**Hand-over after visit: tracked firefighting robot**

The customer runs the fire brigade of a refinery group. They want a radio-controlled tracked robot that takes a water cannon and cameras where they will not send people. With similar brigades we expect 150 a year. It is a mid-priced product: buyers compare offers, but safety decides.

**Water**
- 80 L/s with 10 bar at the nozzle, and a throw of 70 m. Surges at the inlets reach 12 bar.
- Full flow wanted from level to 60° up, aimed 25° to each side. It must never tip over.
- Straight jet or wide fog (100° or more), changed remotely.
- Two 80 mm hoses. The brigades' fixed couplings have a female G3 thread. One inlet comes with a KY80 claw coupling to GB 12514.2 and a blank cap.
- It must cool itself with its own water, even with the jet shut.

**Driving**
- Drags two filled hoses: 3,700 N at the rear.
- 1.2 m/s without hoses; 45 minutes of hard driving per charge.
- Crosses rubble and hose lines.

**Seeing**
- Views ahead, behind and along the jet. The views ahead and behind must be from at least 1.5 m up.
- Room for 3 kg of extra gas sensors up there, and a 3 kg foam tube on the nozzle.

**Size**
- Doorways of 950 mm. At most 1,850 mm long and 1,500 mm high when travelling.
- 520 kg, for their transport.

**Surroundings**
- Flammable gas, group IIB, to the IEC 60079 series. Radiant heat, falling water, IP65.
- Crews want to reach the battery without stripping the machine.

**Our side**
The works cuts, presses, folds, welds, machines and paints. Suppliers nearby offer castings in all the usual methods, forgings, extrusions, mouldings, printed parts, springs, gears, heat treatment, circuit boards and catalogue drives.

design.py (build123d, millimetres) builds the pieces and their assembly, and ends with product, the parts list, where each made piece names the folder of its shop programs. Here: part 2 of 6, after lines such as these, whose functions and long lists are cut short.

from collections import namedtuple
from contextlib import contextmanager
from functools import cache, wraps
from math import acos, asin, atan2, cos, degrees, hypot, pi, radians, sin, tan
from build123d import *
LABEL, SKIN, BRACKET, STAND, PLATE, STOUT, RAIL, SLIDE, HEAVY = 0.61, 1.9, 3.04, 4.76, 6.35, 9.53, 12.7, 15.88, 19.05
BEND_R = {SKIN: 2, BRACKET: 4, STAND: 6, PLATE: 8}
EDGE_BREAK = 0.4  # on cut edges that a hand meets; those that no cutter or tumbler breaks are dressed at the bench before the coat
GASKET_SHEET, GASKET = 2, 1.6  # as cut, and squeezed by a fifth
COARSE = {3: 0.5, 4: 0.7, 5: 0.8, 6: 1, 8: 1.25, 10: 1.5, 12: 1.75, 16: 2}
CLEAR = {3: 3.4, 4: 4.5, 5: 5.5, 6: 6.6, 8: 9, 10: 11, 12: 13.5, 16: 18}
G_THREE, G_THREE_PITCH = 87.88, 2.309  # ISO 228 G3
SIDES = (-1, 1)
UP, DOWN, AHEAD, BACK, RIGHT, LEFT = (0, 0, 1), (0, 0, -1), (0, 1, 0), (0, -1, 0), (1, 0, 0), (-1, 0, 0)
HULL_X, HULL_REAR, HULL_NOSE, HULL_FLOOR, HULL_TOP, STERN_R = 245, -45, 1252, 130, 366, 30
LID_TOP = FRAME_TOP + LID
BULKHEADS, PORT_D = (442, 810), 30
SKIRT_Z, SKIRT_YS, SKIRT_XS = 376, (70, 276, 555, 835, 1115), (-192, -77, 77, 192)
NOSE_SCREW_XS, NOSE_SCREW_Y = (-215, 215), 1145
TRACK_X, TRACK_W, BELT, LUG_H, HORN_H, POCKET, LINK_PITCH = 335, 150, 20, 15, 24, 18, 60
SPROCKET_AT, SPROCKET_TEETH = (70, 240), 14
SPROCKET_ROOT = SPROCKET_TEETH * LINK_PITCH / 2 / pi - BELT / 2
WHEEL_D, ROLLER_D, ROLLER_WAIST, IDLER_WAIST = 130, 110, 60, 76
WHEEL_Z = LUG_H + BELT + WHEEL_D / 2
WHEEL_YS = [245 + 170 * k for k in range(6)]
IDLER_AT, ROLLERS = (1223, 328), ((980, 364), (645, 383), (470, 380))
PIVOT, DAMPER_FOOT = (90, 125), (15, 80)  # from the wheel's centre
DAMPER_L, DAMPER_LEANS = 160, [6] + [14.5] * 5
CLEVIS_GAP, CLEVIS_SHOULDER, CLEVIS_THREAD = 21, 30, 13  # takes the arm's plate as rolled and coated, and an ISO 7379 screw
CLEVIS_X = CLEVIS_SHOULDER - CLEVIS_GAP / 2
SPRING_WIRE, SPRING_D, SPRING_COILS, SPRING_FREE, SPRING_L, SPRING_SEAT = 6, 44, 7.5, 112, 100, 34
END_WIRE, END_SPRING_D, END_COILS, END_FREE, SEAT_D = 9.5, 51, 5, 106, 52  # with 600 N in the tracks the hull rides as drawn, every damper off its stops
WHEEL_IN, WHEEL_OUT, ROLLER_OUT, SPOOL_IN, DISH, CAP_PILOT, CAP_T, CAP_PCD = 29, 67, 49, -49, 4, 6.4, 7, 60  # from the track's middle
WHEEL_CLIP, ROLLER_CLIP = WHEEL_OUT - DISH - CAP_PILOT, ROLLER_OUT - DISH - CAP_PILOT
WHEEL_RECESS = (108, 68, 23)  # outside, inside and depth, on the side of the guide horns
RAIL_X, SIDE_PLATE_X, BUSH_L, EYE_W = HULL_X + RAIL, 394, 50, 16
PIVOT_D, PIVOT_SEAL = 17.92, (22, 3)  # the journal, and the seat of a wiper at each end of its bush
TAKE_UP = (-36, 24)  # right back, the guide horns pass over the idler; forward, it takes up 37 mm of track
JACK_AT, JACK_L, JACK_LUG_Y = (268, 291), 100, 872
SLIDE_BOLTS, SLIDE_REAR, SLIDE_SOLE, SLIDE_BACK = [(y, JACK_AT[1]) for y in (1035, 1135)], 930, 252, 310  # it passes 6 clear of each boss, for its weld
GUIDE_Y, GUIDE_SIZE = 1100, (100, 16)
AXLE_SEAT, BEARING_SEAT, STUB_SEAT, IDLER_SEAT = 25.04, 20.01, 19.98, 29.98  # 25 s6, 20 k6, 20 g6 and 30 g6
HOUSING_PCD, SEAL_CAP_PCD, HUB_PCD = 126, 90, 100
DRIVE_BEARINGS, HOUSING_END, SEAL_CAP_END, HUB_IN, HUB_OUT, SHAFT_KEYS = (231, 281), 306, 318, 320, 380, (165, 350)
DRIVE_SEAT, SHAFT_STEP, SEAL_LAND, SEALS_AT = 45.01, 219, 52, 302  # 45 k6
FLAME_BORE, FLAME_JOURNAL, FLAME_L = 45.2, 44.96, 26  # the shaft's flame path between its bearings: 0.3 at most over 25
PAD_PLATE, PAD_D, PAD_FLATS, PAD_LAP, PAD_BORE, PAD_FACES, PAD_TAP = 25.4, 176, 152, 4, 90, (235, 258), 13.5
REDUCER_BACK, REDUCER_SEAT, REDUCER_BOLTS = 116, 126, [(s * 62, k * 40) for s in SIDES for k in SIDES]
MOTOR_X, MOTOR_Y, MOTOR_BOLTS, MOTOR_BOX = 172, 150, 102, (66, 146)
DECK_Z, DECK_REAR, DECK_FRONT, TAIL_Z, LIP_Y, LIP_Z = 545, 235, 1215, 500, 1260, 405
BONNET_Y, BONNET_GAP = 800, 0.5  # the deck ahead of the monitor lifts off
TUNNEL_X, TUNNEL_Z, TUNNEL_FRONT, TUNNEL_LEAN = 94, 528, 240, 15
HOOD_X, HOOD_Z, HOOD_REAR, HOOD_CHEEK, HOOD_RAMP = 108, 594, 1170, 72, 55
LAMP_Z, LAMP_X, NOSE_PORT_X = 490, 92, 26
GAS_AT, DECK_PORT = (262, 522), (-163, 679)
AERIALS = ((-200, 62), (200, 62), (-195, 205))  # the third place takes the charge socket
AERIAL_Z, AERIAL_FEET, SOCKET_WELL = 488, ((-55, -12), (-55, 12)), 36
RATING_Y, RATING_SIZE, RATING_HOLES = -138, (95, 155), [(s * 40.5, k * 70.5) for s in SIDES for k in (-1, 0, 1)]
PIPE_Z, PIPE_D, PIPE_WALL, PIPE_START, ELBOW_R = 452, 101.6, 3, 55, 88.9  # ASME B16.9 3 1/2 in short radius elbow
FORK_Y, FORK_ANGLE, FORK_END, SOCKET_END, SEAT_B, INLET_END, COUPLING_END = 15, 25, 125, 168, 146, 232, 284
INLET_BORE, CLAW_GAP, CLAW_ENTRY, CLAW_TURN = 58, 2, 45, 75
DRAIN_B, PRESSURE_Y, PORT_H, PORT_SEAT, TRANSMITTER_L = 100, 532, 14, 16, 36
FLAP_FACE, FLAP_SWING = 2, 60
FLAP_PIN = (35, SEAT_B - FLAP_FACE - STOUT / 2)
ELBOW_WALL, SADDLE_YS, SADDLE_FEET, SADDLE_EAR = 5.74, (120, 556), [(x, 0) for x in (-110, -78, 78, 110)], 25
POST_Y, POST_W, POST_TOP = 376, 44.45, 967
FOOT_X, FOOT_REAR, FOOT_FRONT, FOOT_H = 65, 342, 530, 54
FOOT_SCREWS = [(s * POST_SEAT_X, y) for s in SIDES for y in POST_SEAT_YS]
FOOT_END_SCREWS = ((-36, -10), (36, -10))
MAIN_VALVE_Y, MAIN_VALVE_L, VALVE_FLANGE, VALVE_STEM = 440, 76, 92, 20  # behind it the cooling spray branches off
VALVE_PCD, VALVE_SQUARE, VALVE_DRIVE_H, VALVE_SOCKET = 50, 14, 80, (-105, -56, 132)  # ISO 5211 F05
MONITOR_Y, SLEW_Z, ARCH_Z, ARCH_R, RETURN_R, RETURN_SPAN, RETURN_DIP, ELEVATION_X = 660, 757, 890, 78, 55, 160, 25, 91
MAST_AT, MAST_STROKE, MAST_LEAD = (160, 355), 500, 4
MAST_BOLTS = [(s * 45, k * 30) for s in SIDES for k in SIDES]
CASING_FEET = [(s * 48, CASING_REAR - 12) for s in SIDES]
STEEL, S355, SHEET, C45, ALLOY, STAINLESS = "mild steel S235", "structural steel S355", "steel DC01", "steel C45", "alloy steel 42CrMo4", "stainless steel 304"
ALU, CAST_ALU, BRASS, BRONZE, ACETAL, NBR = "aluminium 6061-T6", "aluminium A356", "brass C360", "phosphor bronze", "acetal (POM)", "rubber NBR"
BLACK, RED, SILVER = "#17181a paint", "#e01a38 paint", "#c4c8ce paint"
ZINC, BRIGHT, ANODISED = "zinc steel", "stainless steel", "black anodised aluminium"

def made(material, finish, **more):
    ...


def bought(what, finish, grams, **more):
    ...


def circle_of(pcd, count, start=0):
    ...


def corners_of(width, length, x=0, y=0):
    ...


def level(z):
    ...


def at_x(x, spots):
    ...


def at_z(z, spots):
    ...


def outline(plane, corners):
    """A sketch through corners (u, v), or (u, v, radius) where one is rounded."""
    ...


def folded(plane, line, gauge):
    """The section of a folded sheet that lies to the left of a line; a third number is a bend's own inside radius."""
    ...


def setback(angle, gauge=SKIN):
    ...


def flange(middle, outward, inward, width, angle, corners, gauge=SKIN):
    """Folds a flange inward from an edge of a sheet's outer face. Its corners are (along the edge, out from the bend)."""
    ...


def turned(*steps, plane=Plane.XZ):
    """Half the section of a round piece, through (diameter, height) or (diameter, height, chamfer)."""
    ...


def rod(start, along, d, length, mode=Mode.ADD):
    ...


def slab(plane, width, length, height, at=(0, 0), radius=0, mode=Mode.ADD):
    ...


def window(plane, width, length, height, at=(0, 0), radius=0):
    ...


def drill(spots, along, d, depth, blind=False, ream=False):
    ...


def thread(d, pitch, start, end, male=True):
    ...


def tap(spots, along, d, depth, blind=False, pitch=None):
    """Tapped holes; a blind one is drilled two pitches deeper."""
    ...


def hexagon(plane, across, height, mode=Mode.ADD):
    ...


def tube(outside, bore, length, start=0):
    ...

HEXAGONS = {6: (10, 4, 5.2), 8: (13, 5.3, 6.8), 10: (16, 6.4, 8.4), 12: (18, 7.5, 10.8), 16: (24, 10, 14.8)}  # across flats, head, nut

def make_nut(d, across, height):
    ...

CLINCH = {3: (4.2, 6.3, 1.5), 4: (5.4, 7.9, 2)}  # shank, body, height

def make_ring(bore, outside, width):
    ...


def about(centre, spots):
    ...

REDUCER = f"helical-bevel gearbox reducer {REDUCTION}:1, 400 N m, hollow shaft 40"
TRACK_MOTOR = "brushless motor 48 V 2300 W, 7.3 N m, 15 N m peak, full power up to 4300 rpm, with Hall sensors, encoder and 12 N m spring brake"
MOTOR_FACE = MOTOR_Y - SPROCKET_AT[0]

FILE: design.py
@bought(REDUCER, "#5a6672 paint", 9000)
def make_reducer():
    face = PAD_FACES[0]
    with BuildPart() as part:
        slab(level(REDUCER_BACK), 2 * MOTOR_FACE - 6, 164, face - REDUCER_BACK, (-3, 0), 30)
        slab(Plane.YZ.offset(MOTOR_FACE), 124, 124, -20, (0, MOTOR_X), 8)
        rod((0, 0, face), DOWN, PAD_BORE, face - SHAFT_STEP + 2, Mode.SUBTRACT)
        rod((0, 0, face), DOWN, 56.1, 130, Mode.SUBTRACT)
        rod((0, 0, 125.9), UP, 132, 24.2, Mode.SUBTRACT)
        rod((MOTOR_FACE - 38.9, 0, MOTOR_X), LEFT, 42, 12.2, Mode.SUBTRACT)
        rod((MOTOR_FACE, 0, MOTOR_X), LEFT, 95, 4, Mode.SUBTRACT)
        rod((MOTOR_FACE, 0, MOTOR_X), LEFT, 36.1, 60, Mode.SUBTRACT)
        drill(at_z(REDUCER_BACK, REDUCER_BOLTS), UP, CLEAR[10], face - REDUCER_BACK)
        drill(at_z(REDUCER_SEAT, REDUCER_BOLTS), DOWN, 18, 20)
        tap(at_x(MOTOR_FACE, corners_of(MOTOR_BOLTS, MOTOR_BOLTS, 0, MOTOR_X)), LEFT, 8, 17)
    return part.part


@bought(REDUCER, "steel", 3000)
def make_reducer_output():
    length = SHAFT_STEP - 2 - REDUCER_BACK
    with BuildPart() as part:
        tube(56, 40, length, REDUCER_BACK)
        tube(130, 40, 24, 126)
        window(level(REDUCER_BACK), 23.3, 12, length, (23.3 / 2, 0))
    return part.part


@bought(REDUCER, "steel", 240)
def make_reducer_input():
    with BuildPart() as part:
        tube(36, 22, 45, -51)
        tube(41, 22, 12, -51)
        window(level(-51), 13.8, 6, 45, (6.9, 0))
    return part.part


@bought(TRACK_MOTOR, "black paint", 8600)
def make_track_motor():
    with BuildPart() as part:
        slab(Plane.XY, 124, 124, 12, radius=8)
        revolve(turned((0, -3), (95, -3), (95, 0), (122, 0), (122, 166, 2), (112, 166), (112, 205, 2), (80, 205), (80, 228, 4), (0, 228)))
        slab(level(MOTOR_BOX[0]), 48, 28, MOTOR_BOX[1] - MOTOR_BOX[0], (0, -68), 4)
        rod((0, 0, -3), UP, 22.1, 20, Mode.SUBTRACT)
        rod((0, 0, 17), UP, 64, 142, Mode.SUBTRACT)
        drill(at_z(12, corners_of(MOTOR_BOLTS, MOTOR_BOLTS)), DOWN, CLEAR[8], 12)
    return part.part


@bought(TRACK_MOTOR, "steel", 2800)
def make_track_rotor():
    with BuildPart() as part:
        revolve(turned((0, -42), (22, -42, 1), (22, 17.1), (63, 17.1), (63, 158.9), (0, 158.9)))
        slab(level(-40), 13.5, 6, 32, (6.75, 0))
    return part.part


HOUSING_FLANGE = (PAD_FACES[1], PAD_FACES[1] + 14)


@made(C45, BLACK)
def make_bearing_housing():
    """Its spigot in the pad and its close bore round the shaft are flame paths. The tapered bearings stand back to back on each side of that bore."""
    inner, outer = HOUSING_FLANGE
    seat, low, high = 74.97, DRIVE_BEARINGS[0] + 20, DRIVE_BEARINGS[1]
    spigot, nose, relief = PAD_BORE - 0.04, DRIVE_BEARINGS[0] - 2, (high - low - FLAME_L) / 2
    with BuildPart() as part:
        revolve(turned((seat, nose, 1), (spigot, nose, 1), (spigot, inner), (150, inner, 0.5), (150, outer, 1), (104, outer), (104, HOUSING_END, 1), (seat, HOUSING_END, 1),
                       (seat, high), (67, high), (67, high - relief), (FLAME_BORE, high - relief, 0.3), (FLAME_BORE, low + relief, 0.3), (67, low + relief), (67, low), (seat, low)))
        drill(at_z(outer, circle_of(HOUSING_PCD, 6)), DOWN, CLEAR[10], outer - inner)
        tap(at_z(HOUSING_END, circle_of(SEAL_CAP_PCD, 4, 45)), DOWN, 6, 12, blind=True)
    return part.part


@bought("tapered roller bearing 32009, 45 x 75 x 20", "steel", 200)
def make_drive_bearing_cone():
    return make_ring(45, 59.9, 20)


@bought("tapered roller bearing 32009, 45 x 75 x 20", "steel", 140)
def make_drive_bearing_cup():
    return make_ring(60, 75, 20)


@made(C45, BLACK)
def make_seal_cap():
    """Bedded in flange sealant."""
    floor = SEALS_AT + 14
    with BuildPart() as part:
        revolve(turned((68, SEALS_AT, 0.8), (74.9, SEALS_AT, 0.5), (74.9, HOUSING_END), (104, HOUSING_END, 0.5), (104, SEAL_CAP_END, 1),
                       (SEAL_LAND + 1, SEAL_CAP_END), (SEAL_LAND + 1, floor), (68, floor)))
        drill(at_z(SEAL_CAP_END, circle_of(SEAL_CAP_PCD, 4, 45)), DOWN, CLEAR[6], SEAL_CAP_END - HOUSING_END)
    return part.part


@bought("self-locking slotted shaft nut M45 x 1.5, 65 x 10", "steel", 120)
def make_shaft_nut():
    """Set to leave the tapered bearings 0.05 of end play."""
    with BuildPart() as part:
        revolve(turned((45, -10), (65, -10), (65, -2.5), (56, 0), (45, 0)))
        with PolarLocations(32.5, 4):
            Box(5, 6, 20, mode=Mode.SUBTRACT)
        thread(45, 1.5, -10, 0, male=False)
    return part.part


@bought("shaft seal 52 x 68 x 7, NBR", "black rubber", 18, material=NBR)
def make_lip_seal():
    with BuildPart() as part:
        revolve(turned((68, 0), (68, 7), (54, 7), (SEAL_LAND, 3), (SEAL_LAND, 1), (56, 1), (57, 5), (64, 5), (64, 0)))
    return part.part


@made(ALLOY, "steel")
def make_drive_shaft():
    inner, outer = DRIVE_BEARINGS
    with BuildPart() as part:
        revolve(turned((0, 125), (39.95, 125, 1), (39.95, SHAFT_STEP), (45, SHAFT_STEP, 1), (45, inner), (42.7, inner), (42.7, inner + 3), (DRIVE_SEAT, inner + 3),
                       (DRIVE_SEAT, inner + 20), (FLAME_JOURNAL, inner + 20), (FLAME_JOURNAL, outer), (DRIVE_SEAT, outer),
                       (DRIVE_SEAT, outer + 20), (SEAL_LAND, outer + 20), (SEAL_LAND, HUB_IN, 1.5), (39.95, HUB_IN), (39.95, HUB_OUT - 1, 1), (0, HUB_OUT - 1)))
        thread(45, 1.5, SHAFT_STEP, inner)
        with BuildSketch(Plane.YZ.offset(15)), Locations(*[(0, z) for z in SHAFT_KEYS]):
            SlotOverall(50, 12, rotation=90)  # DIN 6885 keyways
        extrude(amount=6, mode=Mode.SUBTRACT)
        tap([(0, 0, HUB_OUT - 1)], DOWN, 12, 27, blind=True)
    return part.part


HUB_FLANGE = (TRACK_X + HEAVY / 2, TRACK_X + HEAVY / 2 + 10)


@made(C45, BLACK)
def make_sprocket_hub():
    inner, outer = HUB_FLANGE
    with BuildPart() as part:
        revolve(turned((40, HUB_IN, 0.5), (69.7, HUB_IN, 1), (69.7, inner), (124, inner, 0.5), (124, outer, 1), (68, outer), (68, HUB_OUT, 2), (40, HUB_OUT, 0.5)))
        window(level(HUB_IN), 23.3, 12, HUB_OUT - HUB_IN, (23.3 / 2, 0))  # DIN 6885 keyway
        drill(at_z(outer, circle_of(HUB_PCD, 8)), DOWN, CLEAR[10], outer - inner)
    return part.part


@made(STEEL, BLACK)
def make_hub_washer():
    with BuildPart() as part:
        tube(58, CLEAR[12], PLATE)
    return part.part


@made("wear steel 450 HB", BLACK)
def make_sprocket():
    root = SPROCKET_ROOT
    tooth = outline(Plane.XY, [(root - 4, -16.5), (root + POCKET - 1, -8, 5), (root + POCKET - 1, 8, 5), (root - 4, 16.5)])
    with BuildPart() as part:
        with BuildSketch() as plate:
            Circle(root)
            with PolarLocations(0, SPROCKET_TEETH):
                add(tooth)
            fillet([v for v in plate.vertices() if abs(hypot(v.X, v.Y) - root) < 0.01], 2)
            with PolarLocations(92, 7):
                Circle(19, mode=Mode.SUBTRACT)
            Circle(35, mode=Mode.SUBTRACT)
        extrude(amount=HEAVY / 2, both=True)
        tap(at_z(HEAVY / 2, circle_of(HUB_PCD, 8)), DOWN, 10, HEAVY)
    return part.part


# ---------------------------------------------------------------- Track and suspension

TRACK_WHEELS = [(*SPROCKET_AT, SPROCKET_ROOT), (WHEEL_YS[0], WHEEL_Z, WHEEL_D / 2), (WHEEL_YS[-1], WHEEL_Z, WHEEL_D / 2),
                (*IDLER_AT, WHEEL_D / 2), *[(*roller, ROLLER_D / 2) for roller in ROLLERS]]


def track_wraps():
    """For each wheel that bends the track: its centre, its radius, and the angles at which the track arrives and leaves."""
    pairs = zip(TRACK_WHEELS, TRACK_WHEELS[1:] + TRACK_WHEELS[:1])
    leaves = [atan2(b[1] - a[1], b[0] - a[0]) - acos((a[2] - b[2]) / hypot(b[0] - a[0], b[1] - a[1])) for a, b in pairs]
    return [(Vector(y, z), r, leaves[k - 1], leaves[k - 1] + (leaves[k] - leaves[k - 1]) % (2 * pi)) for k, (y, z, r) in enumerate(TRACK_WHEELS)]


def ray(angle):
    return Vector(cos(angle), sin(angle))


def track_loop(out):
    wraps = track_wraps()
    with BuildSketch(Plane.YZ) as sketch:
        with BuildLine():
            for (centre, r, start, end), (following, next_r, _, _) in zip(wraps, wraps[1:] + wraps[:1]):
                ThreePointArc(*[centre + ray(a) * (r + out) for a in (start, (start + end) / 2, end)])
                Line(centre + ray(end) * (r + out), following + ray(end) * (next_r + out))
        make_face()
    return sketch.sketch


def track_links(phase):
    """A plane on the cord line at each link, z outward; the first lies where the track meets the sprocket."""
    wraps, stretches, planes = track_wraps(), [], []
    for (centre, r, start, end), following in zip(wraps, wraps[1:] + wraps[:1]):
        arc = (end - start) * (r + BELT / 2)
        stretches.append((centre, r + BELT / 2, start, arc, arc + (following[0] - centre).dot(ray(end + pi / 2))))
    total = sum(s[-1] for s in stretches)
    count = round(total / LINK_PITCH)
    for k in range(count):
        run = (k + phase) * total / count
        for centre, r, start, arc, length in stretches:
            if 0 <= run < length:
                angle = start + min(run, arc) / r
                point = centre + ray(angle) * r + ray(angle + pi / 2) * max(run - arc, 0)
                planes.append(Plane((0, point.X, point.Y), RIGHT, (0, cos(angle), sin(angle))))
            run -= length
    return planes


@bought("flame-retardant rubber track belt 150 x 60 x 52 links, with steel cords and drive bars", "#242527 rubber", 27000, material="rubber")
def make_track():
    half, face = TRACK_W / 2, BELT / 2
    with BuildPart() as lug:
        loft([outline(level(face - 5), [(-8, -10), (30, -14), (half - 1, -22), (half - 1, 22), (30, 14), (-8, 10)]),
              outline(level(face + LUG_H), [(0, -4), (30, -7), (half - 12, -12), (half - 12, 12), (30, 7), (0, 4)])], ruled=True)
    with BuildPart() as short_lug:
        loft([outline(level(face - 5), [(16, -13), (58, -18), (58, 18), (16, 13)]),
              outline(level(face + LUG_H), [(22, -6), (48, -10), (48, 10), (22, 6)])], ruled=True)
    with BuildPart() as horn:
        loft([outline(level(2 - face), [(12.5, -13), (26, -13), (26, 13), (12.5, 13)]),
              outline(level(-face - HORN_H), [(15, -6), (22, -6), (22, 6), (15, 6)])], ruled=True)
    with BuildPart() as part:
        extrude(track_loop(BELT), half, both=True)
        extrude(track_loop(0), half, both=True, mode=Mode.SUBTRACT)
        with Locations(*track_links(0)):
            with Locations((0, 0, POCKET - BELT)):
                Box(22, 33, BELT, mode=Mode.SUBTRACT)
        bars = [plane.location * Rot(Z=180 * k) for k, plane in enumerate(track_links(0.5))]
        with Locations(*bars):
            add([lug.part, short_lug.part.rotate(Axis.Z, 180), horn.part, horn.part.rotate(Axis.Z, 180)])
    return part.part


PIVOTS = [(y + PIVOT[0], WHEEL_Z + PIVOT[1]) for y in WHEEL_YS]
DAMPER_HEADS = [(y + DAMPER_FOOT[0] - DAMPER_L * sin(radians(lean)), WHEEL_Z + DAMPER_FOOT[1] + DAMPER_L * cos(radians(lean))) for y, lean in zip(WHEEL_YS, DAMPER_LEANS)]
PIN_SPOTS = PIVOTS + DAMPER_HEADS + list(ROLLERS)


def roller_ears(foot, play=0):
    """The corners of the rail's ears that carry the return rollers, from the front."""
    wide, narrow, high = 40 + play, 20 + play, 26 + play
    return [c for y, z in ROLLERS for c in ((y + wide, foot), (y + narrow, z + high, 12), (y - narrow, z + high, 12), (y - wide, foot))]


@made(STEEL, BLACK)
def make_suspension_rail():
    top, bottom = 364, 199
    arches = [c for (rear, _), (front, _) in zip(PIVOTS, PIVOTS[1:-1]) for c in ((rear + 26, bottom, 8), (rear + 40, 232, 8), (front - 40, 232, 8), (front - 26, bottom, 8))]
    with BuildPart() as part:
        extrude(outline(Plane.YZ, [(205, top, 10), (205, 315, 10), (315, bottom, 10), *arches, (1205, bottom, 10), (1240, 250, 10), (1240, top, 10), *roller_ears(top)]), RAIL / 2, both=True)
        for rear, front in ((284, 348), (372, 518), (542, 688), (712, JACK_LUG_Y - 6), (900, 1015)):  # the fourth leaves room for a socket on the jack screw
            window(Plane.YZ.offset(-RAIL / 2), front - rear, 64, RAIL, ((rear + front) / 2, 280), 10)
        drill(at_x(RAIL / 2, PIN_SPOTS), LEFT, 26.2, RAIL)
        tap(at_x(RAIL / 2, SLIDE_BOLTS), LEFT, 12, RAIL)
    return part.part


@made(STEEL, BLACK)
def make_side_plate():
    sill = 262
    lobes = [c for y, z in PIVOTS[:-1] for c in ((y - 50, sill, 15), (y - 17, z - 22, 16), (y + 17, z - 22, 16), (y + 50, sill, 15))]
    nose_y, nose_z = PIVOTS[-1]
    nose = [(nose_y - 95, sill, 15), (nose_y - 12, nose_z - 24, 16), (nose_y + 32, nose_z - 10, 16), (nose_y + 5, nose_z + 22, 20), (nose_y - 25, 252, 20)]
    (first, z), (second, _) = DAMPER_HEADS[:3:-1]
    scallop = [(SLIDE_BOLTS[0][0] + 14, 276, 12), (SLIDE_BOLTS[0][0] - 12, 276, 12), (SLIDE_BOLTS[0][0] - 24, 298, 8)]  # lets a socket through to the slide's bolt
    ears = [(first + 32, 298, 8), (first + 14, z + 17, 12), (first - 14, z + 17, 12), *scallop, (second + 32, 298, 8), (second + 14, z + 17, 12), (second - 14, z + 17, 12), (second - 32, 298, 8)]
    crest = [(852, 298, 8), (715, 398, 40), (425, 398, 10), (425, 352, 8), (365, 352, 8), (285, 388, 30), (125, 358, 10), (125, 325, 10), (250, sill, 20)]
    with BuildPart() as part:
        extrude(outline(Plane.YZ, lobes + nose + ears + crest), PLATE / 2, both=True)
        for y, _ in PIVOTS[:3]:
            extrude(outline(Plane.YZ, [(y - 62, 284, 6), (y + 18, 284, 6), (y - 8, 326, 6)]), PLATE, both=True, mode=Mode.SUBTRACT)
        extrude(outline(Plane.YZ, [(745, 280, 5), (825, 280, 5), (772, 322, 5)]), PLATE, both=True, mode=Mode.SUBTRACT)
        chamfer(part.edges().filter_by(Plane.YZ), EDGE_BREAK)
        drill(at_x(PLATE / 2, PIVOTS), LEFT, CLEAR[10], PLATE)
        drill(at_x(PLATE / 2, [*DAMPER_HEADS, *ROLLERS[1:]]), LEFT, CLEAR[8], PLATE)
    return part.part


@made(S355, BLACK)
def make_pin_boss():
    with BuildPart() as part:
        revolve(turned((0, -RAIL), (25.9, -RAIL, 0.6), (25.9, 0), (37, 0), (37, PLATE, 0.5), (0, PLATE)))
        tap([(0, 0, PLATE)], DOWN, 20, RAIL + PLATE, pitch=1.5)
    return part.part


STUB_D, STUB_COLLAR, STUB_FLATS, STUB_FLAT = 34, 20, (4, 18), 2


def stub(seat, *steps):
    """A pin that screws into its boss by M20 x 1.5 up to its shoulder at seat, with flats for a 30 mm spanner (225 N m); z from the track's middle."""
    revolve(turned((0, seat - 18.5), (20, seat - 18.5, 1), (20, seat - 2.5), (17.8, seat - 2.5), (17.8, seat), (STUB_D, seat, 0.5), (STUB_D, seat + STUB_COLLAR), *steps))
    thread(20, 1.5, seat - 18.5, seat - 2.5)
    for s in SIDES:
        window(level(seat + STUB_FLATS[0]), 2 * STUB_FLAT, STUB_D, STUB_FLATS[1] - STUB_FLATS[0], (s * STUB_D / 2, 0))


RAIL_FACE, BOSS_FACE, PLATE_FACE = RAIL_X - TRACK_X, RAIL_X + PLATE - TRACK_X, SIDE_PLATE_X - TRACK_X


def clip_end(clip, seat=BEARING_SEAT):
    """A 20 mm bearing seat that ends in a DIN 471 groove."""
    return [(seat, clip), (19, clip), (19, clip + 1.3), (seat, clip + 1.3), (seat, clip + 4.5, 0.8), (0, clip + 4.5)]


@made(C45, "nickel")
def make_pivot_pin():
    """Its journal is induction hardened and ground. Grease goes from the bolt in its end to the middle of the bush."""
    shoulder = -BUSH_L / 2 - 0.2
    with BuildPart() as part:
        stub(BOSS_FACE, (27, shoulder), (PIVOT_D, shoulder), (PIVOT_D, PLATE_FACE, 0.8), (0, PLATE_FACE))
        tap([(0, 0, PLATE_FACE)], DOWN, 10, 17, blind=True)
        drill([(0, 0, PLATE_FACE)], DOWN, 8, PLATE_FACE + 2, blind=True)
        drill([(PIVOT_D / 2, 0, 0)], LEFT, 3, PIVOT_D / 2 - 3)
    return part.part


@bought("grease bolt M10 x 20, stainless, drilled through, with a DIN 3405 flush nipple in its head", BRIGHT, 22, material=STAINLESS)
def make_grease_bolt():
    across, head, _ = HEXAGONS[10]
    with BuildPart() as part:
        revolve(turned((3, -20), (10, -20, 0.8), (10, head), (8, head), (8, head + 2, 0.5), (6, head + 2), (0, head), (0, 3), (3, 3)))
        hexagon(Plane.XY, across, head)
        thread(10, COARSE[10], 0, -20)
    return part.part


@made(C45, "nickel")
def make_damper_pin():
    shoulder = -EYE_W / 2 - 0.2
    with BuildPart() as part:
        stub(BOSS_FACE, (21, shoulder), (13.92, shoulder), (13.92, PLATE_FACE, 0.6), (0, PLATE_FACE))
        tap([(0, 0, PLATE_FACE)], DOWN, 8, 17, blind=True)
    return part.part


PIVOT_SPACER, DAMPER_SPACER = (25.4, 18.4, PLATE_FACE - BUSH_L / 2 - 0.3), (19.05, 14.45, PLATE_FACE - EYE_W / 2 - 0.3)


@made(STEEL, ZINC)
def make_pivot_spacer():
    with BuildPart() as part:
        tube(*PIVOT_SPACER)
    return part.part


@made(STEEL, ZINC)
def make_damper_spacer():
    with BuildPart() as part:
        tube(*DAMPER_SPACER)
    return part.part


@made(S355, BLACK)
def make_swing_arm():
    with BuildPart() as part:
        extrude(outline(Plane.YZ, [(-30, -20, 22), (13, -26, 22), (124, 130, 22), (84, 158, 22), (40, 97, 20), (2, 93, 13)]), HEAVY / 2, both=True)
        with BuildSketch(Plane.YZ), Locations((PIVOT[0] / 2, PIVOT[1] / 2)):
            SlotOverall(56, 19, rotation=degrees(atan2(PIVOT[1], PIVOT[0])))
        extrude(amount=HEAVY, both=True, mode=Mode.SUBTRACT)
        drill(at_x(HEAVY / 2, [(0, 0), PIVOT]), LEFT, 25, HEAVY, ream=True)
        drill(at_x(HEAVY / 2, [DAMPER_FOOT]), LEFT, 12, HEAVY, ream=True)
    return part.part


@made(BRONZE, "bronze")
def make_arm_bush():
    end, bore, seat = BUSH_L / 2, 18.04, 25.06  # the bore closes to 18 as the bush is pressed in
    mouth, depth = PIVOT_SEAL
    half = [(mouth, end), (mouth, end - depth), (bore, end - depth, 0.5), (bore, 2), (20, 2)]  # a wiper's seat and the grease groove
    with BuildPart() as part:
        revolve(turned((31, -end, 0.5), (31, -HEAVY / 2), (seat, -HEAVY / 2), (seat, HEAVY / 2), (24.8, HEAVY / 2 + 1), (24.8, end, 0.3),
                       *half, *[(d, -z, *rest) for d, z, *rest in half[::-1]]))
    return part.part


@bought("press-in wiper seal 18 x 22 x 3, NBR", "black rubber", 1, material=NBR)
def make_pivot_seal():
    """Its lip points outward: it keeps water and grit out, and lets old grease pass."""
    seat, width = PIVOT_SEAL
    with BuildPart() as part:
        revolve(turned((19.5, 0), (seat + 0.1, 0), (seat + 0.1, width - 1), (19.5, width - 1), (PIVOT_D - 0.3, width - 0.2), (PIVOT_D - 0.3, width - 1)))
    return part.part


@bought("PTFE-lined wrapped bush 10 x 12 x 15, bronze backed", "bronze", 4, material=BRONZE)
def make_foot_bush():
    return make_ring(10, 12.04, 15)


@made(C45, ZINC)
def make_wheel_axle():
    shoulder = WHEEL_CLIP - 20.6
    inner_end = [(d, -z, *rest) for d, z, *rest in clip_end(WHEEL_CLIP)[::-1]]
    with BuildPart() as part:
        revolve(turned(*inner_end, (BEARING_SEAT, -shoulder), (28, -shoulder, 0.5), (28, -HEAVY / 2), (AXLE_SEAT, -HEAVY / 2), (AXLE_SEAT, HEAVY / 2),
                       (24.8, HEAVY / 2 + 1), (24.8, shoulder, 0.3), (BEARING_SEAT, shoulder), *clip_end(WHEEL_CLIP)))
    return part.part


WHEEL_SEAT = 46.98  # 47 N7

def wheel_face(d, out):
    """The rim, the dish and the mouth of the bearing seat on a wheel's outer side."""
    return [(d, out, 3), (d - 16, out), (d - 22, out - DISH), (WHEEL_SEAT, out - DISH, 0.6)]


@made(ALU, BLACK)
def make_road_wheel():
    floor, (outside, inside, depth) = WHEEL_CLIP - 20.6, WHEEL_RECESS
    with BuildPart() as part:
        revolve(turned((40, WHEEL_IN + 3), (WHEEL_D - 22, WHEEL_IN + 3), (WHEEL_D - 16, WHEEL_IN), (WHEEL_D, WHEEL_IN, 3),
                       *wheel_face(WHEEL_D, WHEEL_OUT), (WHEEL_SEAT, floor), (40, floor)))
        with BuildSketch(level(WHEEL_IN + 3)):
            Circle(outside / 2)
            Circle(inside / 2, mode=Mode.SUBTRACT)
        extrude(amount=depth, mode=Mode.SUBTRACT)
        tap(at_z(WHEEL_OUT - DISH, circle_of(CAP_PCD, 4, 45)), DOWN, 4, 11, blind=True)
    return part.part


def spool(d, out, waist, seat, width):
    """A twin wheel in one piece, with that seat for its inner bearing; its waist clears the track's guide horns."""
    floor = out - DISH - CAP_PILOT - 14
    with BuildPart() as part:
        revolve(turned((seat, SPOOL_IN, 0.6), (d, SPOOL_IN, 3), (d, -WHEEL_IN), (waist, -WHEEL_IN), (waist, WHEEL_IN), (d, WHEEL_IN),
                       *wheel_face(d, out), (WHEEL_SEAT, floor), (42, floor), (42, SPOOL_IN + width), (seat, SPOOL_IN + width)))
        tap(at_z(out - DISH, circle_of(CAP_PCD, 4, 45)), DOWN, 4, 11, blind=True)
    return part.part


@made(ALU, BLACK)
def make_return_roller():
    return spool(ROLLER_D, ROLLER_OUT, ROLLER_WAIST, WHEEL_SEAT, 14)


@made(ALU, BLACK)
def make_idler():
    return spool(WHEEL_D, WHEEL_OUT, IDLER_WAIST, 61.98, 16)  # 62 N7 for a 6206


def wheel_cap(bore):
    with BuildPart() as part:
        revolve(turned((bore, 1), (40, 1), (40, -CAP_PILOT), (46.9, -CAP_PILOT, 0.5), (46.9, 0), (75, 0), (75, CAP_T, 1.5), (bore, CAP_T)))
        drill(at_z(CAP_T, circle_of(CAP_PCD, 4, 45)), DOWN, CLEAR[4], CAP_T)
    return part.part


@made(ALU, BLACK)
def make_wheel_cap():
    return wheel_cap(0)


@made(ALU, BLACK)
def make_roller_cap():
    return wheel_cap(17.5)


@bought("double-row ball bearing 3204-2RS, 20 x 47 x 20.6", "steel", 60)
def make_wheel_bearing_inner():
    return make_ring(20, 29, 20.6)


@bought("double-row ball bearing 3204-2RS, 20 x 47 x 20.6", "steel", 100)
def make_wheel_bearing_outer():
    return make_ring(29.1, 47, 20.6)


@made(C45, ZINC)
def make_roller_stub():
    with BuildPart() as part:
        stub(BOSS_FACE, (26, SPOOL_IN), (STUB_SEAT, SPOOL_IN), *clip_end(ROLLER_CLIP, STUB_SEAT))
    return part.part


@made(C45, ZINC)
def make_roller_axle():
    """Carries a roller behind the side plate, and is screwed to that too."""
    with BuildPart() as part:
        stub(BOSS_FACE, (26, SPOOL_IN), (STUB_SEAT, SPOOL_IN), *clip_end(ROLLER_CLIP, STUB_SEAT)[:-1], (17, ROLLER_CLIP + 4.5), (17, PLATE_FACE, 0.6), (0, PLATE_FACE))
        tap([(0, 0, PLATE_FACE)], DOWN, 8, 17, blind=True)
    return part.part


@made(ALLOY, BLACK)
def make_idler_stub():
    seat, shoulder = RAIL_FACE + SLIDE, WHEEL_CLIP - 15
    with BuildPart() as part:
        revolve(turned((0, RAIL_FACE + 0.5), (29.9, RAIL_FACE + 0.5, 0.6), (29.9, seat), (48, seat, 0.5), (48, SPOOL_IN - 3, 1), (37, SPOOL_IN - 3), (37, SPOOL_IN),
                       (IDLER_SEAT, SPOOL_IN), (IDLER_SEAT, SPOOL_IN + 18), (24, shoulder), (STUB_SEAT, shoulder), *clip_end(WHEEL_CLIP, STUB_SEAT)))
    return part.part


@made("wear steel 450 HB", BLACK)
def make_idler_slide():
    """It stays elastic under 40 kN on the idler, as when a track meets a wall at full speed."""
    y, z = IDLER_AT
    with BuildPart() as part:
        extrude(outline(Plane.YZ, [(SLIDE_REAR, SLIDE_SOLE, 4), (y - 30, SLIDE_SOLE, 20), (y + 32, z - 22, 20), (y + 32, z + 32, 20), (y - 52, z + 32, 20),
                                   (y - 102, SLIDE_BACK, 20), (SLIDE_REAR, SLIDE_BACK, 4)]), SLIDE / 2, both=True)
        with BuildSketch(Plane.YZ), Locations(*about((-sum(TAKE_UP) / 2, 0), SLIDE_BOLTS)):
            SlotOverall(TAKE_UP[1] - TAKE_UP[0] + 12, 12.4)
        extrude(amount=SLIDE, both=True, mode=Mode.SUBTRACT)
        drill(at_x(SLIDE / 2, [IDLER_AT]), LEFT, 30.2, SLIDE)
    return part.part


@made(STEEL, BLACK)
def make_slide_guide():
    """Keeps the idler's slide from turning about its bolts. It is welded along its lower edge and its ends."""
    with BuildPart() as part:
        slab(Plane.XY, *GUIDE_SIZE, RAIL, radius=2)
    return part.part


@made(STEEL, BLACK)
def make_jack_lug():
    reach = JACK_AT[0] - RAIL_X
    with BuildPart() as part:
        extrude(outline(Plane.XY, [(-reach, -18), (16, -18, 6), (16, 18, 6), (-reach, 18)]), SLIDE)
        tap([(0, 0, SLIDE)], DOWN, 10, SLIDE)
    return part.part


DAMPER = "hydraulic shock absorber, sealed PTFE-bushed eye and clevis, 166 mm open, 33 mm stroke, with rebound and bump stops"
END_DAMPER = "heavy hydraulic shock absorber, sealed PTFE-bushed eye and clevis, 163 mm open, 18 mm stroke, with rebound and bump stops"


def damper_body():
    neck = SPRING_SEAT + SPRING_L
    with BuildPart() as part:
        revolve(turned((10.1, 68), (28, 68, 2), (28, neck - 14), (30, neck - 14), (30, neck + 11, 1), (14, neck + 11),
                       (14, neck + 18), (0, neck + 18), (0, neck - 4), (10.1, neck - 4)))
        thread(30, 1.5, neck + 11, neck - 14)
        rod((-EYE_W / 2, 0, DAMPER_L), RIGHT, 23, EYE_W)
        drill([(-EYE_W / 2, 0, DAMPER_L)], RIGHT, 14, EYE_W)
    return part.part


def damper_rod():
    cheek = CLEVIS_X - CLEVIS_GAP / 2
    with BuildPart() as part:
        extrude(outline(Plane.YZ, [(-11, -11, 10), (11, -11, 10), (11, SPRING_SEAT - 4), (-11, SPRING_SEAT - 4)]), CLEVIS_X, both=True)
        window(level(-11), CLEVIS_GAP, 30, 35)
        revolve(turned((0, SPRING_SEAT - 4), (SEAT_D, SPRING_SEAT - 4, 1), (SEAT_D, SPRING_SEAT), (31, SPRING_SEAT), (31, SPRING_SEAT + 4), (10, SPRING_SEAT + 4), (10, 100), (0, 100)))
        drill([(CLEVIS_X, 0, 0)], LEFT, 10, cheek)
        tap([(-CLEVIS_GAP / 2, 0, 0)], LEFT, 8, cheek)
    return part.part


@bought(DAMPER, "black paint", 330)
def make_damper_body():
    return damper_body()


@bought(DAMPER, "chrome", 220)
def make_damper_rod():
    return damper_rod()


@bought(END_DAMPER, "black paint", 330)
def make_end_damper_body():
    return damper_body()


@bought(END_DAMPER, "chrome", 220)
def make_end_damper_rod():
    return damper_rod()


@bought(f"shoulder screw ISO 7379 10 x {CLEVIS_SHOULDER}, M8", BRIGHT, 32)
def make_clevis_screw():
    tip = -CLEVIS_SHOULDER - CLEVIS_THREAD
    with BuildPart() as part:
        revolve(turned((0, tip), (8, tip, 0.6), (8, -CLEVIS_SHOULDER), (9.96, -CLEVIS_SHOULDER), (9.96, 0), (16, 0), (16, 7, 0.6), (0, 7)))
        hexagon(level(7), 5, -4, Mode.SUBTRACT)
        thread(8, 1.25, -CLEVIS_SHOULDER, tip)
    return part.part


@made("spring steel", BLACK)
def make_coil_spring():
    with BuildPart() as part:
        tube(SPRING_D, SPRING_D - 2 * SPRING_WIRE, SPRING_L)
    return part.part


@made("spring steel", BLACK)
def make_end_spring():
    with BuildPart() as part:
        tube(END_SPRING_D, END_SPRING_D - 2 * END_WIRE, SPRING_L)
    return part.part


@made(ALU, ANODISED)
def make_spring_seat():
    """Sets the spring's preload on the damper's thread."""
    with BuildPart() as part:
        revolve(turned((0, 0), (SEAT_D, 0, 0.5), (SEAT_D, 8, 1.5), (0, 8)))
        tap([(0, 0, 8)], DOWN, 30, 8, pitch=1.5)
    return part.part


# ---------------------------------------------------------------- Cover

COVER_LINE = [(LIP_Y, HULL_TOP), (LIP_Y, LIP_Z), (DECK_FRONT, DECK_Z), (DECK_REAR, DECK_Z), (0, TAIL_Z)]
COVER_X = HULL_X - SKIN
TUNNEL_FOOT = TUNNEL_X + (TUNNEL_Z - TAIL_Z) * tan(radians(TUNNEL_LEAN))
TUNNEL_PITCH = degrees(atan2(DECK_Z - TUNNEL_Z, TUNNEL_FRONT))
FOOT_END_SPOTS = about((0, FOOT_REAR), FOOT_END_SCREWS) + [(x, FOOT_FRONT - y) for x, y in FOOT_END_SCREWS]


def mast_openings(plane, depth, centre=(0, 0)):
    """The ways for the lift's motor and for the head's cable."""
    drill([plane.from_local_coords(centre)], DOWN, 82, depth)
    window(plane, 56, 30, -depth, (centre[0] + 26, centre[1] - 62), 6)


@made(SHEET, RED)
def make_cover_deck():
    with BuildPart() as part:
        extrude(folded(Plane.YZ, [(BONNET_Y, DECK_Z), COVER_LINE[-2], (SKIN, TAIL_Z + SKIN * (DECK_Z - TAIL_Z) / DECK_REAR)], SKIN), COVER_X, both=True)
        gap = [(TUNNEL_FOOT + 0.6, 0), (TUNNEL_X + 0.3, TUNNEL_FRONT)]
        extrude(outline(level(DECK_Z), gap + [(-x, y) for x, y in gap[::-1]]), -60, mode=Mode.SUBTRACT)
        window(level(DECK_Z), 56, 154, -SKIN, (0, POST_Y + 52), 10)
        mast_openings(level(DECK_Z), SKIN, MAST_AT)
        drill([(0, MONITOR_Y, DECK_Z)], DOWN, 118, SKIN)
        drill(at_z(DECK_Z, [DECK_PORT]), DOWN, PORT_D, SKIN)
        drill(at_z(DECK_Z, about(MAST_AT, MAST_BOLTS)), DOWN, 10, SKIN)
        drill(at_z(DECK_Z, about(MAST_AT, CASING_FEET)), DOWN, 6, SKIN)
        drill(at_z(DECK_Z, FOOT_SCREWS), DOWN, 7, SKIN)
        drill(at_z(DECK_Z, FOOT_END_SPOTS), DOWN, CLINCH[4][0], SKIN)
        slope = Vector(0, DECK_Z - TAIL_Z, -DECK_REAR).normalized()
        drill([(x, y, TAIL_Z + y * (DECK_Z - TAIL_Z) / DECK_REAR) for x, y in AERIALS], slope, SOCKET_WELL, SKIN)
    return part.part


@made(SHEET, RED)
def make_bonnet():
    with BuildPart() as part:
        extrude(folded(Plane.YZ, [*COVER_LINE[:3], (BONNET_Y + BONNET_GAP, DECK_Z)], SKIN), COVER_X - BONNET_GAP, both=True)
        window(Plane((0, DECK_FRONT, DECK_Z), RIGHT, (0, DECK_Z - LIP_Z, LIP_Y - DECK_FRONT)), 244, 84, -SKIN, (0, 62), 10)
        drill([(x, LIP_Y, SKIRT_Z) for x in NOSE_SCREW_XS], BACK, 7, SKIN)
    return part.part


@made(SHEET, RED)
def make_bonnet_tongue():
    with BuildPart() as part:
        slab(Plane.XY, 420, 30, -SKIN, radius=8)
    return part.part


LEDGE_W, LEDGE_L, LIP_GAP = 14, 400, LIP_Y - HULL_NOSE - 2 * SKIN


@made(STEEL, RED)
def make_bonnet_ledge():
    with BuildPart() as part:
        slab(Plane.XY, LEDGE_W, LEDGE_L, -BRACKET, radius=2)
    return part.part


@made(STEEL, RED)
def make_bonnet_spacer():
    with BuildPart() as part:
        revolve(turned((0, 0), (15, 0), (15, LIP_GAP, 0.3), (0, LIP_GAP)))
        drill([(0, 0, LIP_GAP)], DOWN, 7, LIP_GAP)
    return part.part


@made(SHEET, RED)
def make_cover_side():
    with BuildPart() as part:
        corners = [COVER_LINE[0], *[(*c, SKIN + BEND_R[SKIN]) for c in COVER_LINE[1:-1]], COVER_LINE[-1], (0, HULL_TOP)]
        notches = roller_ears(HULL_TOP, 4)[::-1]
        extrude(outline(Plane.YZ, corners + notches), SKIN / 2, both=True)
        drill([(SKIN / 2, y, SKIRT_Z) for y in SKIRT_YS], LEFT, 7, SKIN)
        drill(at_x(SKIN / 2, [GAS_AT]), LEFT, 16.5, SKIN)
    return part.part


@made(SHEET, RED)
def make_cover_back():
    right = [(65, PIPE_Z + 61, 60), (65, HULL_TOP), (COVER_X, HULL_TOP), (COVER_X, TAIL_Z), (TUNNEL_FOOT, TAIL_Z), (TUNNEL_X, TUNNEL_Z, 4)]
    with BuildPart() as part:
        extrude(outline(Plane.XZ, right + [(-x, *rest) for x, *rest in right[::-1]]), -SKIN)
        drill([(x, 0, SKIRT_Z) for x in SKIRT_XS], AHEAD, 7, SKIN)
    return part.part


@made(SHEET, RED)
def make_cover_tunnel():
    depth = 34
    foot = TUNNEL_X + depth * tan(radians(TUNNEL_LEAN))
    back = Vector(AHEAD).rotate(Axis.X, -TUNNEL_PITCH)
    with BuildPart() as part:
        extrude(folded(Plane.XZ, [(foot, -depth), (TUNNEL_X, 0), (-TUNNEL_X, 0), (-foot, -depth)], SKIN), TUNNEL_FRONT + 10)
        split(bisect_by=Plane(back * (SKIN + 0.2 - TUNNEL_FRONT), z_dir=back))
        split(bisect_by=Plane((0, 0, 0), z_dir=-back))
        drill(at_z(0, about((0, RATING_Y), RATING_HOLES)), DOWN, 3.1, SKIN)
    return part.part


@made(STAINLESS, BRIGHT)
def make_rating_plate():
    with BuildPart() as part:
        slab(Plane.XY, *RATING_SIZE, LABEL, radius=3)
        drill(at_z(LABEL, RATING_HOLES), DOWN, 3.2, LABEL)
    return part.part


@made(SHEET, RED)
def make_lamp_hood():
    """Its four corners and their reliefs are TIG-welded shut with its foot, and ground round before the coat."""
    cheek, ramp, rise = radians(HOOD_CHEEK), radians(HOOD_RAMP), HOOD_Z - DECK_Z
    half, rear, front = HOOD_X - setback(HOOD_CHEEK), HOOD_REAR + setback(HOOD_RAMP), LIP_Y - setback(90)
    middle, chin = (rear + front) / 2, HOOD_Z - LIP_Z - 8

    def down(drop, angle):
        """How far a flange runs until its inner edge lies that far under the top."""
        return (drop - SKIN * cos(radians(angle))) / sin(radians(angle)) - setback(angle)

    def gable(drop, angle):
        right = [(half - 2, 3), (HOOD_X + 10 / tan(cheek), down(10, angle)), (HOOD_X + drop / tan(cheek), down(drop, angle))]
        return right + [(-u, v) for u, v in right[::-1]]

    tip = chin - 12
    side = [(front - 2, 3), (LIP_Y - SKIN - 0.2, 8), (LIP_Y - SKIN - 0.2, down(tip, HOOD_CHEEK)),
            (DECK_FRONT + (tip - rise) * (LIP_Y - DECK_FRONT) / (DECK_Z - LIP_Z), down(tip, HOOD_CHEEK)), (DECK_FRONT, down(rise, HOOD_CHEEK)),
            (HOOD_REAR - rise / tan(ramp) + 3, down(rise, HOOD_CHEEK)), (HOOD_REAR - 10 / tan(ramp) + 3, down(10, HOOD_CHEEK)), (rear + 2, 3)]
    with BuildPart() as part:
        slab(level(HOOD_Z), 2 * half, front - rear, -SKIN, (0, middle))
        flange((0, front, HOOD_Z), AHEAD, DOWN, 2 * half - 4, 90, gable(chin, 90))
        flange((0, rear, HOOD_Z), BACK, DOWN, 2 * half - 4, HOOD_RAMP, gable(rise, HOOD_RAMP))
        for s in SIDES:
            flange((s * half, middle, HOOD_Z), (s, 0, 0), DOWN, front - rear - 4, HOOD_CHEEK, [(s * (y - middle), v) for y, v in side[::s]])
        drill([(s * LAMP_X, LIP_Y, LAMP_Z) for s in SIDES], BACK, 30.5, SKIN)
        drill([(s * NOSE_PORT_X, LIP_Y, LAMP_Z - 6) for s in SIDES], BACK, 16.5, SKIN)
    return part.part


@bought("flameproof LED lamp 24 V 6 W, neck M30, M8 socket", "chrome", 160)
def make_head_lamp():
    with BuildPart() as part:
        revolve(turned((0, -34), (30, -34, 1), (30, 0), (48, 0), (48, 7, 2), (36, 7), (34, 4), (20, 7), (0, 8)))
        thread(30, 1.5, 0, -34)
    return part.part


@bought("encapsulated ultrasonic obstacle sensor (Ex mb IIB) 24 V, 0.2 to 4 m, 4 to 20 mA, neck M16, M8 socket", "nickel", 70)
def make_obstacle_sensor():
    with BuildPart() as part:
        revolve(turned((0, -30), (16, -30, 1), (16, 0), (28, 0), (28, 14, 1), (22, 14), (22, 12), (0, 12)))
        hexagon(Plane.XY, 32, 6)
        thread(16, 1.5, 0, -30)
    return part.part


@bought("flameproof microphone 24 V, line output, neck M16, M8 socket", BRIGHT, 40)
def make_microphone():
    with BuildPart() as part:
        revolve(turned((0, -30), (16, -30, 1), (16, 0), (20, 0), (20, 14, 3), (6, 14), (6, 11), (0, 11)))
        hexagon(Plane.XY, 24, 5)
        thread(16, 1.5, 0, -30)
    return part.part


@bought("flameproof gas sensor head 24 V, 4 to 20 mA, side neck M16 with M8 socket", BRIGHT, 260)
def make_gas_sensor():
    with BuildPart() as part:
        rod((0, -46, 20), AHEAD, 30, 62)
        rod((0, 16, 20), AHEAD, 8, 7)
        rod((0, 0, 0), UP, 24, 14)
        rod((0, 0, 0), DOWN, 16, 14)
        thread(16, 1.5, 0, -14)
        thread(8, 1.25, (0, 16, 20), (0, 23, 20))
    return part.part


@made(ALU, RED)
def make_sensor_cap():
    with BuildPart() as part:
        revolve(turned((0, 0), (34, 0, 0.5), (34, 6, 1), (24, 8), (24, 19, 4), (0, 19)))
        tap([(0, 0, 0)], UP, 8, 10, blind=True)
    return part.part


@bought("lock nut M30 x 1.5", "nickel", 18)
def make_lamp_nut():
    thread(30, 1.5, 0, 5, male=False)
    return make_nut(30, 36, 5)


@bought("lock nut M16 x 1.5", "nickel", 6)
def make_sensor_nut():
    thread(16, 1.5, 0, 5, male=False)
    return make_nut(16, 22, 5)


@made(STEEL, BLACK)
def make_aerial_bracket():
    foot = LID_TOP + BRACKET - AERIAL_Z
    with BuildPart() as part:
        extrude(folded(Plane.XZ, [(24, 0), (-36, 0), (-36, foot), (-68, foot)], BRACKET), 24, both=True)
        drill([(0, 0, 0)], DOWN, 12.5, BRACKET)
        drill(at_z(foot, AERIAL_FEET), DOWN, 10, BRACKET)
    return part.part


SOCKET_NECK = 10


def deck_socket():
    with BuildPart() as part:
        revolve(turned((0, -SOCKET_NECK), (12, -SOCKET_NECK), (12, 0), (18, 0), (18, 48, 1), (12, 48), (12, 57, 1), (0, 57)))
        hexagon(Plane.XY, 20, 6)
        thread(12, 1, 0, -SOCKET_NECK)
        thread(12, 1, 48, 57)
    return part.part


@bought("flameproof bulkhead aerial socket, SMA below, M12 x 1", "nickel", 60)
def make_aerial_socket():
    return deck_socket()


@bought("flameproof M12 power socket 63 V 12 A on a pillar, M12 power plug below, for the 54.6 V 10 A charger", "nickel", 60)
def make_charge_socket():
    return deck_socket()


def whip(length, coils):
    with BuildPart() as part:
        revolve(turned((0, 0), (17, 0), (17, 22, 2), (11, 22), (10, 62), (3.5, 66), *[s for z in coils for s in ((3.5, z), (8, z + 3), (8, z + 32), (3.5, z + 35))],
                       (3, length - 12), (5, length - 10), (5, length, 1.5), (0, length)))
        tap([(0, 0, 0)], UP, 12, 11, pitch=1)
    return part.part


@bought("whip aerial 350 MHz, 640 mm, stainless, with two loading coils", BRIGHT, 75)
def make_video_aerial():
    return whip(640, (300, 585))


@bought("whip aerial 433 MHz, 520 mm, stainless, with two loading coils", BRIGHT, 65)
def make_data_aerial():
    return whip(520, (135, 320))


@bought("sealing cap for an M12 x 1 socket", "nickel", 10)
def make_charge_cap():
    with BuildPart() as part:
        revolve(turned((0, 0), (18, 0), (18, 14, 2), (0, 14)))
        tap([(0, 0, 0)], UP, 12, 11, pitch=1)
    return part.part


# ---------------------------------------------------------------- Pipework

def branch_way(s):
    return Vector(s * sin(radians(FORK_ANGLE)), -cos(radians(FORK_ANGLE)), 0)


def fork_body(wall=0, past=0):
    """The outside of the Y inlet about the point where its branches meet, or with a wall its waterway."""
    r, ball, trunk = PIPE_D / 2 - wall, 56 - wall, PIPE_START - FORK_Y
    with BuildPart() as part:
        with BuildSketch(Plane.YZ):
            with BuildLine():
                arc = CenterArc((0, 0), ball, 75, 105)
                Polyline(arc @ 1, (trunk + past, 0), (trunk + past, r), (trunk - 6, r), arc @ 0)
            make_face()
        revolve(axis=Axis.Y)
        rod((0, 0, 0), branch_way(1), 2 * r, FORK_END + past)
        split(bisect_by=Plane.YZ)
        mirror(about=Plane.YZ)
    return part.part


def crotch_rib():
    """The round rib that fills the seam between the branches."""
    r = PIPE_D / 2 - 3
    seam = Edge.make_ellipse(r / sin(radians(FORK_ANGLE)) + 5, r, Plane((0, 0, 0), BACK, LEFT), -84, 84)
    with BuildPart() as part:
        with BuildSketch(Plane(seam @ 0, RIGHT, seam % 0)):
            Circle(8)
        sweep(path=seam)
    return part.part


@made(STAINLESS, RED)
def make_inlet_fork():
    with BuildPart() as part:
        add(fork_body())
        add(crotch_rib())
        add(fork_body(6, 1), mode=Mode.SUBTRACT)
        drill([branch_way(-1) * DRAIN_B - (0, 0, PIPE_D / 2)], UP, PORT_SEAT, 9)
    return part.part


@made(STAINLESS, RED)
def make_inlet_socket():
    height, along = FLAP_PIN
    with BuildPart() as part:
        revolve(turned((90, FORK_END), (PIPE_D, FORK_END), (106, FORK_END + 6), (106, SOCKET_END, 3), (85.8, SOCKET_END, 0.5), (85.8, SOCKET_END - 4),
                       (84, SOCKET_END - 4), (84, SEAT_B + 2), (90, SEAT_B + 2)))  # the mouth takes an O-ring 81 x 3
        thread(84, 2, SOCKET_END - 4, SEAT_B + 2, male=False)
        for s in SIDES:
            drill([(s * 44, height, along)], (-s, 0, 0), 5, 22, ream=True)
    return part.part


@made(STAINLESS, BRIGHT)
def make_check_flap():
    with BuildPart() as part:
        with BuildSketch():
            with Locations((0, -FLAP_PIN[0])):
                Circle(36.5)
            Rectangle(60, 8, mode=Mode.SUBTRACT)
            with Locations((0, -5.5)):
                RectangleRounded(28, 20, 2)
        extrude(amount=STOUT / 2, both=True)
        drill([(14, 0, 0)], LEFT, 5.5, 28)  # loose on its pin, so that the seat alone takes the pressure
    return part.part


@bought("spacer sleeve 5.3 x 7 x 8, stainless", BRIGHT, 1, material=STAINLESS)
def make_flap_spacer():
    return make_ring(5.3, 7, 8)


@made("rubber EPDM", "black rubber")
def make_flap_facing():
    with BuildPart() as part:
        rod((0, 0, 0), UP, 72, FLAP_FACE)
    return part.part


@made(BRASS, "brass")
def make_inlet_end():
    neck, collar = INLET_END - 13, INLET_END - 17
    grooves = [step for z in range(SOCKET_END + 6, SOCKET_END + 31, 8) for step in ((90, z, EDGE_BREAK), (87, z), (87, z + 3), (90, z + 3, EDGE_BREAK))]
    with BuildPart() as part:
        revolve(turned((INLET_BORE, SEAT_B, 0.5), (84, SEAT_B, 1.5), (84, SOCKET_END - 4), (81, SOCKET_END - 4), (81, SOCKET_END), (90, SOCKET_END, EDGE_BREAK), *grooves, (90, collar - 9),
                       (95, collar - 9, EDGE_BREAK), (95, collar, 1), (84.5, collar), (84.5, neck), (G_THREE, neck, EDGE_BREAK), (G_THREE, INLET_END, 1.5), (66, INLET_END), (INLET_BORE, INLET_END - 6)))
        thread(84, 2, SEAT_B, SOCKET_END - 4)
        thread(G_THREE, G_THREE_PITCH, INLET_END, neck)  # ISO 228 G3 B takes the fixed coupling of any brigade's 80 mm hose
    return part.part


def claw_head(outside):
    """The head of a GB 12514.2 coupling, size 80, with its face at z = 0: two claws, and a lip with two gaps for those of its mate."""
    claw = turned((88, -15), (98, -15), (98, CLAW_GAP + 6), (108, CLAW_GAP + 6), (108, CLAW_GAP + 13, 1.5), (88, CLAW_GAP + 13, 1))
    gap = turned((98, -6), (110, -6), (110, 0), (98, 0))
    with BuildPart() as part:
        revolve(turned((68, -22), (outside, -22, 2), (outside, 0, 2), (99, 0), (99, -6), (110, -6), (110, -15), (86, -15), (86, 0), (81, 0), (81, -7), (68, -7)))
        for turn in (0, 180):
            revolve(gap.rotate(Axis.Z, turn + CLAW_ENTRY - 22), revolution_arc=44, mode=Mode.SUBTRACT)
            revolve(claw.rotate(Axis.Z, turn - 19), revolution_arc=38)
    return part.part


@bought("fire hose claw coupling KY80 to GB 12514.2, 16 bar, female G3", "aluminium", 1050, material=CAST_ALU)
def make_hose_coupling():
    mouth, seat = INLET_END - 22, INLET_END + GASKET
    with BuildPart() as part:
        revolve(turned((96, mouth), (108, mouth, 1), (108, mouth + 20), (122, mouth + 20, 1), (122, mouth + 28), (114, mouth + 28), (114, mouth + 33), (122, mouth + 33),
                       (122, mouth + 42, 2), (112, mouth + 44), (112, COUPLING_END - 22), (68, COUPLING_END - 22), (68, seat), (G_THREE, seat), (G_THREE, mouth + 7), (96, mouth + 7)))
        add(claw_head(118).moved(Pos(0, 0, COUPLING_END)))
        thread(G_THREE, G_THREE_PITCH, mouth + 7, seat, male=False)
    return part.part


@bought("face seal for a size 80 claw coupling", "black rubber", 12, material=NBR)
def make_claw_seal():
    """It is pushed into its recess; the claws squeeze it by a tenth against its mate."""
    return make_ring(70, 81.2, 7.9 + CLAW_GAP / 2)


@made("rubber EPDM", "black rubber")
def make_coupling_gasket():
    return make_ring(68, 87, GASKET_SHEET)


@bought("rubber guard ring for an 80 mm hose coupling", "#3a3c40 rubber", 50, material="rubber EPDM")
def make_coupling_guard():
    with BuildPart() as part:
        revolve(turned((105.6, 0), (124, 0, 4), (124, 19, 2), (105.6, 19)))
    return part.part


CAP_FLOOR = 29


@bought("blank cap KM80 for a claw coupling to GB 12514.2, 16 bar", "aluminium", 780, material=CAST_ALU)
def make_coupling_cap():
    with BuildPart() as rib:
        extrude(outline(Plane.XZ, [(48, -20), (60, -20), (57, -44, 3), (48, -48)]), 2.5, both=True)
    with BuildPart() as part:
        add(claw_head(126))
        revolve(turned((0, -16), (110, -16), (110, -22), (122, -22), (104, -28), (100, -54, 2), (88, -54, 1), (84, -42), (62, -42), (58, -CAP_FLOOR), (0, -CAP_FLOOR)))
        with PolarLocations(0, 4):
            add(rib.part)
        tap([(0, 0, -CAP_FLOOR)], UP, 8, 8, blind=True)
    return part.part


@bought("ball knob 22 with stud M8, stainless", BRIGHT, 45)
def make_tether_knob():
    with BuildPart() as part:
        revolve(turned((0, -8), (8, -8), (8, 0), (14, 0), (14, 3), (9, 4), (9, 12), (0, 12)))
        with Locations((0, 0, 19)):
            Sphere(11)
        thread(8, 1.25, 0, -8)
    return part.part


PIPE_L, SPOOL_START = MAIN_VALVE_Y - MAIN_VALVE_L / 2 - PIPE_START, MAIN_VALVE_Y + MAIN_VALVE_L / 2
SPOOL_L, PIPE_BORE = MONITOR_Y - ELBOW_R - SPOOL_START, PIPE_D - 2 * PIPE_WALL


@made(STAINLESS, BRIGHT)
def make_main_pipe():
    with BuildPart() as part:
        tube(PIPE_D, PIPE_BORE, PIPE_L)
        drill([(PIPE_D / 2, 0, POST_Y - PIPE_START)], LEFT, 24, 8)
    return part.part


@made(STAINLESS, BRIGHT)
def make_pipe_spool():
    with BuildPart() as part:
        tube(PIPE_D, PIPE_BORE, SPOOL_L)
        drill([(0, PIPE_D / 2, PRESSURE_Y - SPOOL_START)], BACK, PORT_SEAT, 8)
    return part.part


BUTTERFLY = "metal-seated butterfly control valve, stainless, 16 bar, 40 N m, butt-weld ends 101.6 x 3, top flange ISO 5211 F05"
VALVE_DRIVE = "flameproof quarter-turn actuator 24 V 20 W, 55 N m, 15 s, set by 0 to 10 V, M8 socket; its own capacitors shut it when its supply or signal fails"


@bought(BUTTERFLY, BRIGHT, 1400, material=STAINLESS)
def make_main_valve():
    """z along its stem, x along the pipe."""
    inlet = (-MAIN_VALVE_L / 2, 0, 0)
    with BuildPart() as part:
        rod(inlet, RIGHT, PIPE_D, MAIN_VALVE_L)
        rod((-20, 0, 0), RIGHT, 110, 40)
        rod((0, 0, VALVE_FLANGE), DOWN, 30, VALVE_FLANGE + 62)
        slab(level(VALVE_FLANGE), 54, 54, -12, radius=8)
        rod(inlet, RIGHT, PIPE_BORE, MAIN_VALVE_L, Mode.SUBTRACT)
        rod((0, 0, VALVE_FLANGE), DOWN, VALVE_STEM + 0.1, VALVE_FLANGE + 58, Mode.SUBTRACT)
        tap(at_z(VALVE_FLANGE, circle_of(VALVE_PCD, 4, 45)), DOWN, 6, 12)
    return part.part


@bought(BUTTERFLY, BRIGHT, 730, material=STAINLESS)
def make_valve_disc():
    with BuildPart() as part:
        Sphere(PIPE_BORE / 2 - 0.05, rotation=(0, 90, 0))
        Box(8, PIPE_D, PIPE_D, mode=Mode.INTERSECT)
        rod((0, 0, VALVE_FLANGE), DOWN, VALVE_STEM, VALVE_FLANGE + 57.9)
        slab(level(VALVE_FLANGE), VALVE_SQUARE, VALVE_SQUARE, 16)
    return part.part


@bought(VALVE_DRIVE, "#d8b021 paint", 3300)
def make_valve_actuator():
    x, y, z = VALVE_SOCKET
    with BuildPart() as part:
        slab(level(VALVE_FLANGE), 180, 88, VALVE_DRIVE_H, (-65, 0), 8)
        slab(level(z - 20), 40, 24, 40, (x - 20, y))
        rod((0, 0, VALVE_FLANGE), UP, 30.1, 20, Mode.SUBTRACT)
        rod((0, 0, VALVE_FLANGE + 19.9), UP, 40.1, 10.2, Mode.SUBTRACT)
        drill(at_z(VALVE_FLANGE, circle_of(VALVE_PCD, 4, 45)), UP, CLEAR[6], VALVE_DRIVE_H)
    return part.part


@bought(VALVE_DRIVE, "steel", 180)
def make_valve_actuator_output():
    with BuildPart() as part:
        rod((0, 0, VALVE_FLANGE + 1), UP, 30, 19)
        rod((0, 0, VALVE_FLANGE + 20), UP, 40, 10)
        window(level(VALVE_FLANGE), VALVE_SQUARE + 0.04, VALVE_SQUARE + 0.04, 17)
    return part.part


@bought("butt-weld elbow 90 degrees, 3 1/2 in short radius, schedule 40S", BRIGHT, 1910, material=STAINLESS)
def make_main_elbow():
    with BuildPart() as part:
        with BuildSketch(Plane.XZ), Locations((0, -ELBOW_R)):
            Circle(PIPE_D / 2)
            Circle(PIPE_D / 2 - ELBOW_WALL, mode=Mode.SUBTRACT)
        revolve(axis=Axis.X, revolution_arc=90)
    return part.part
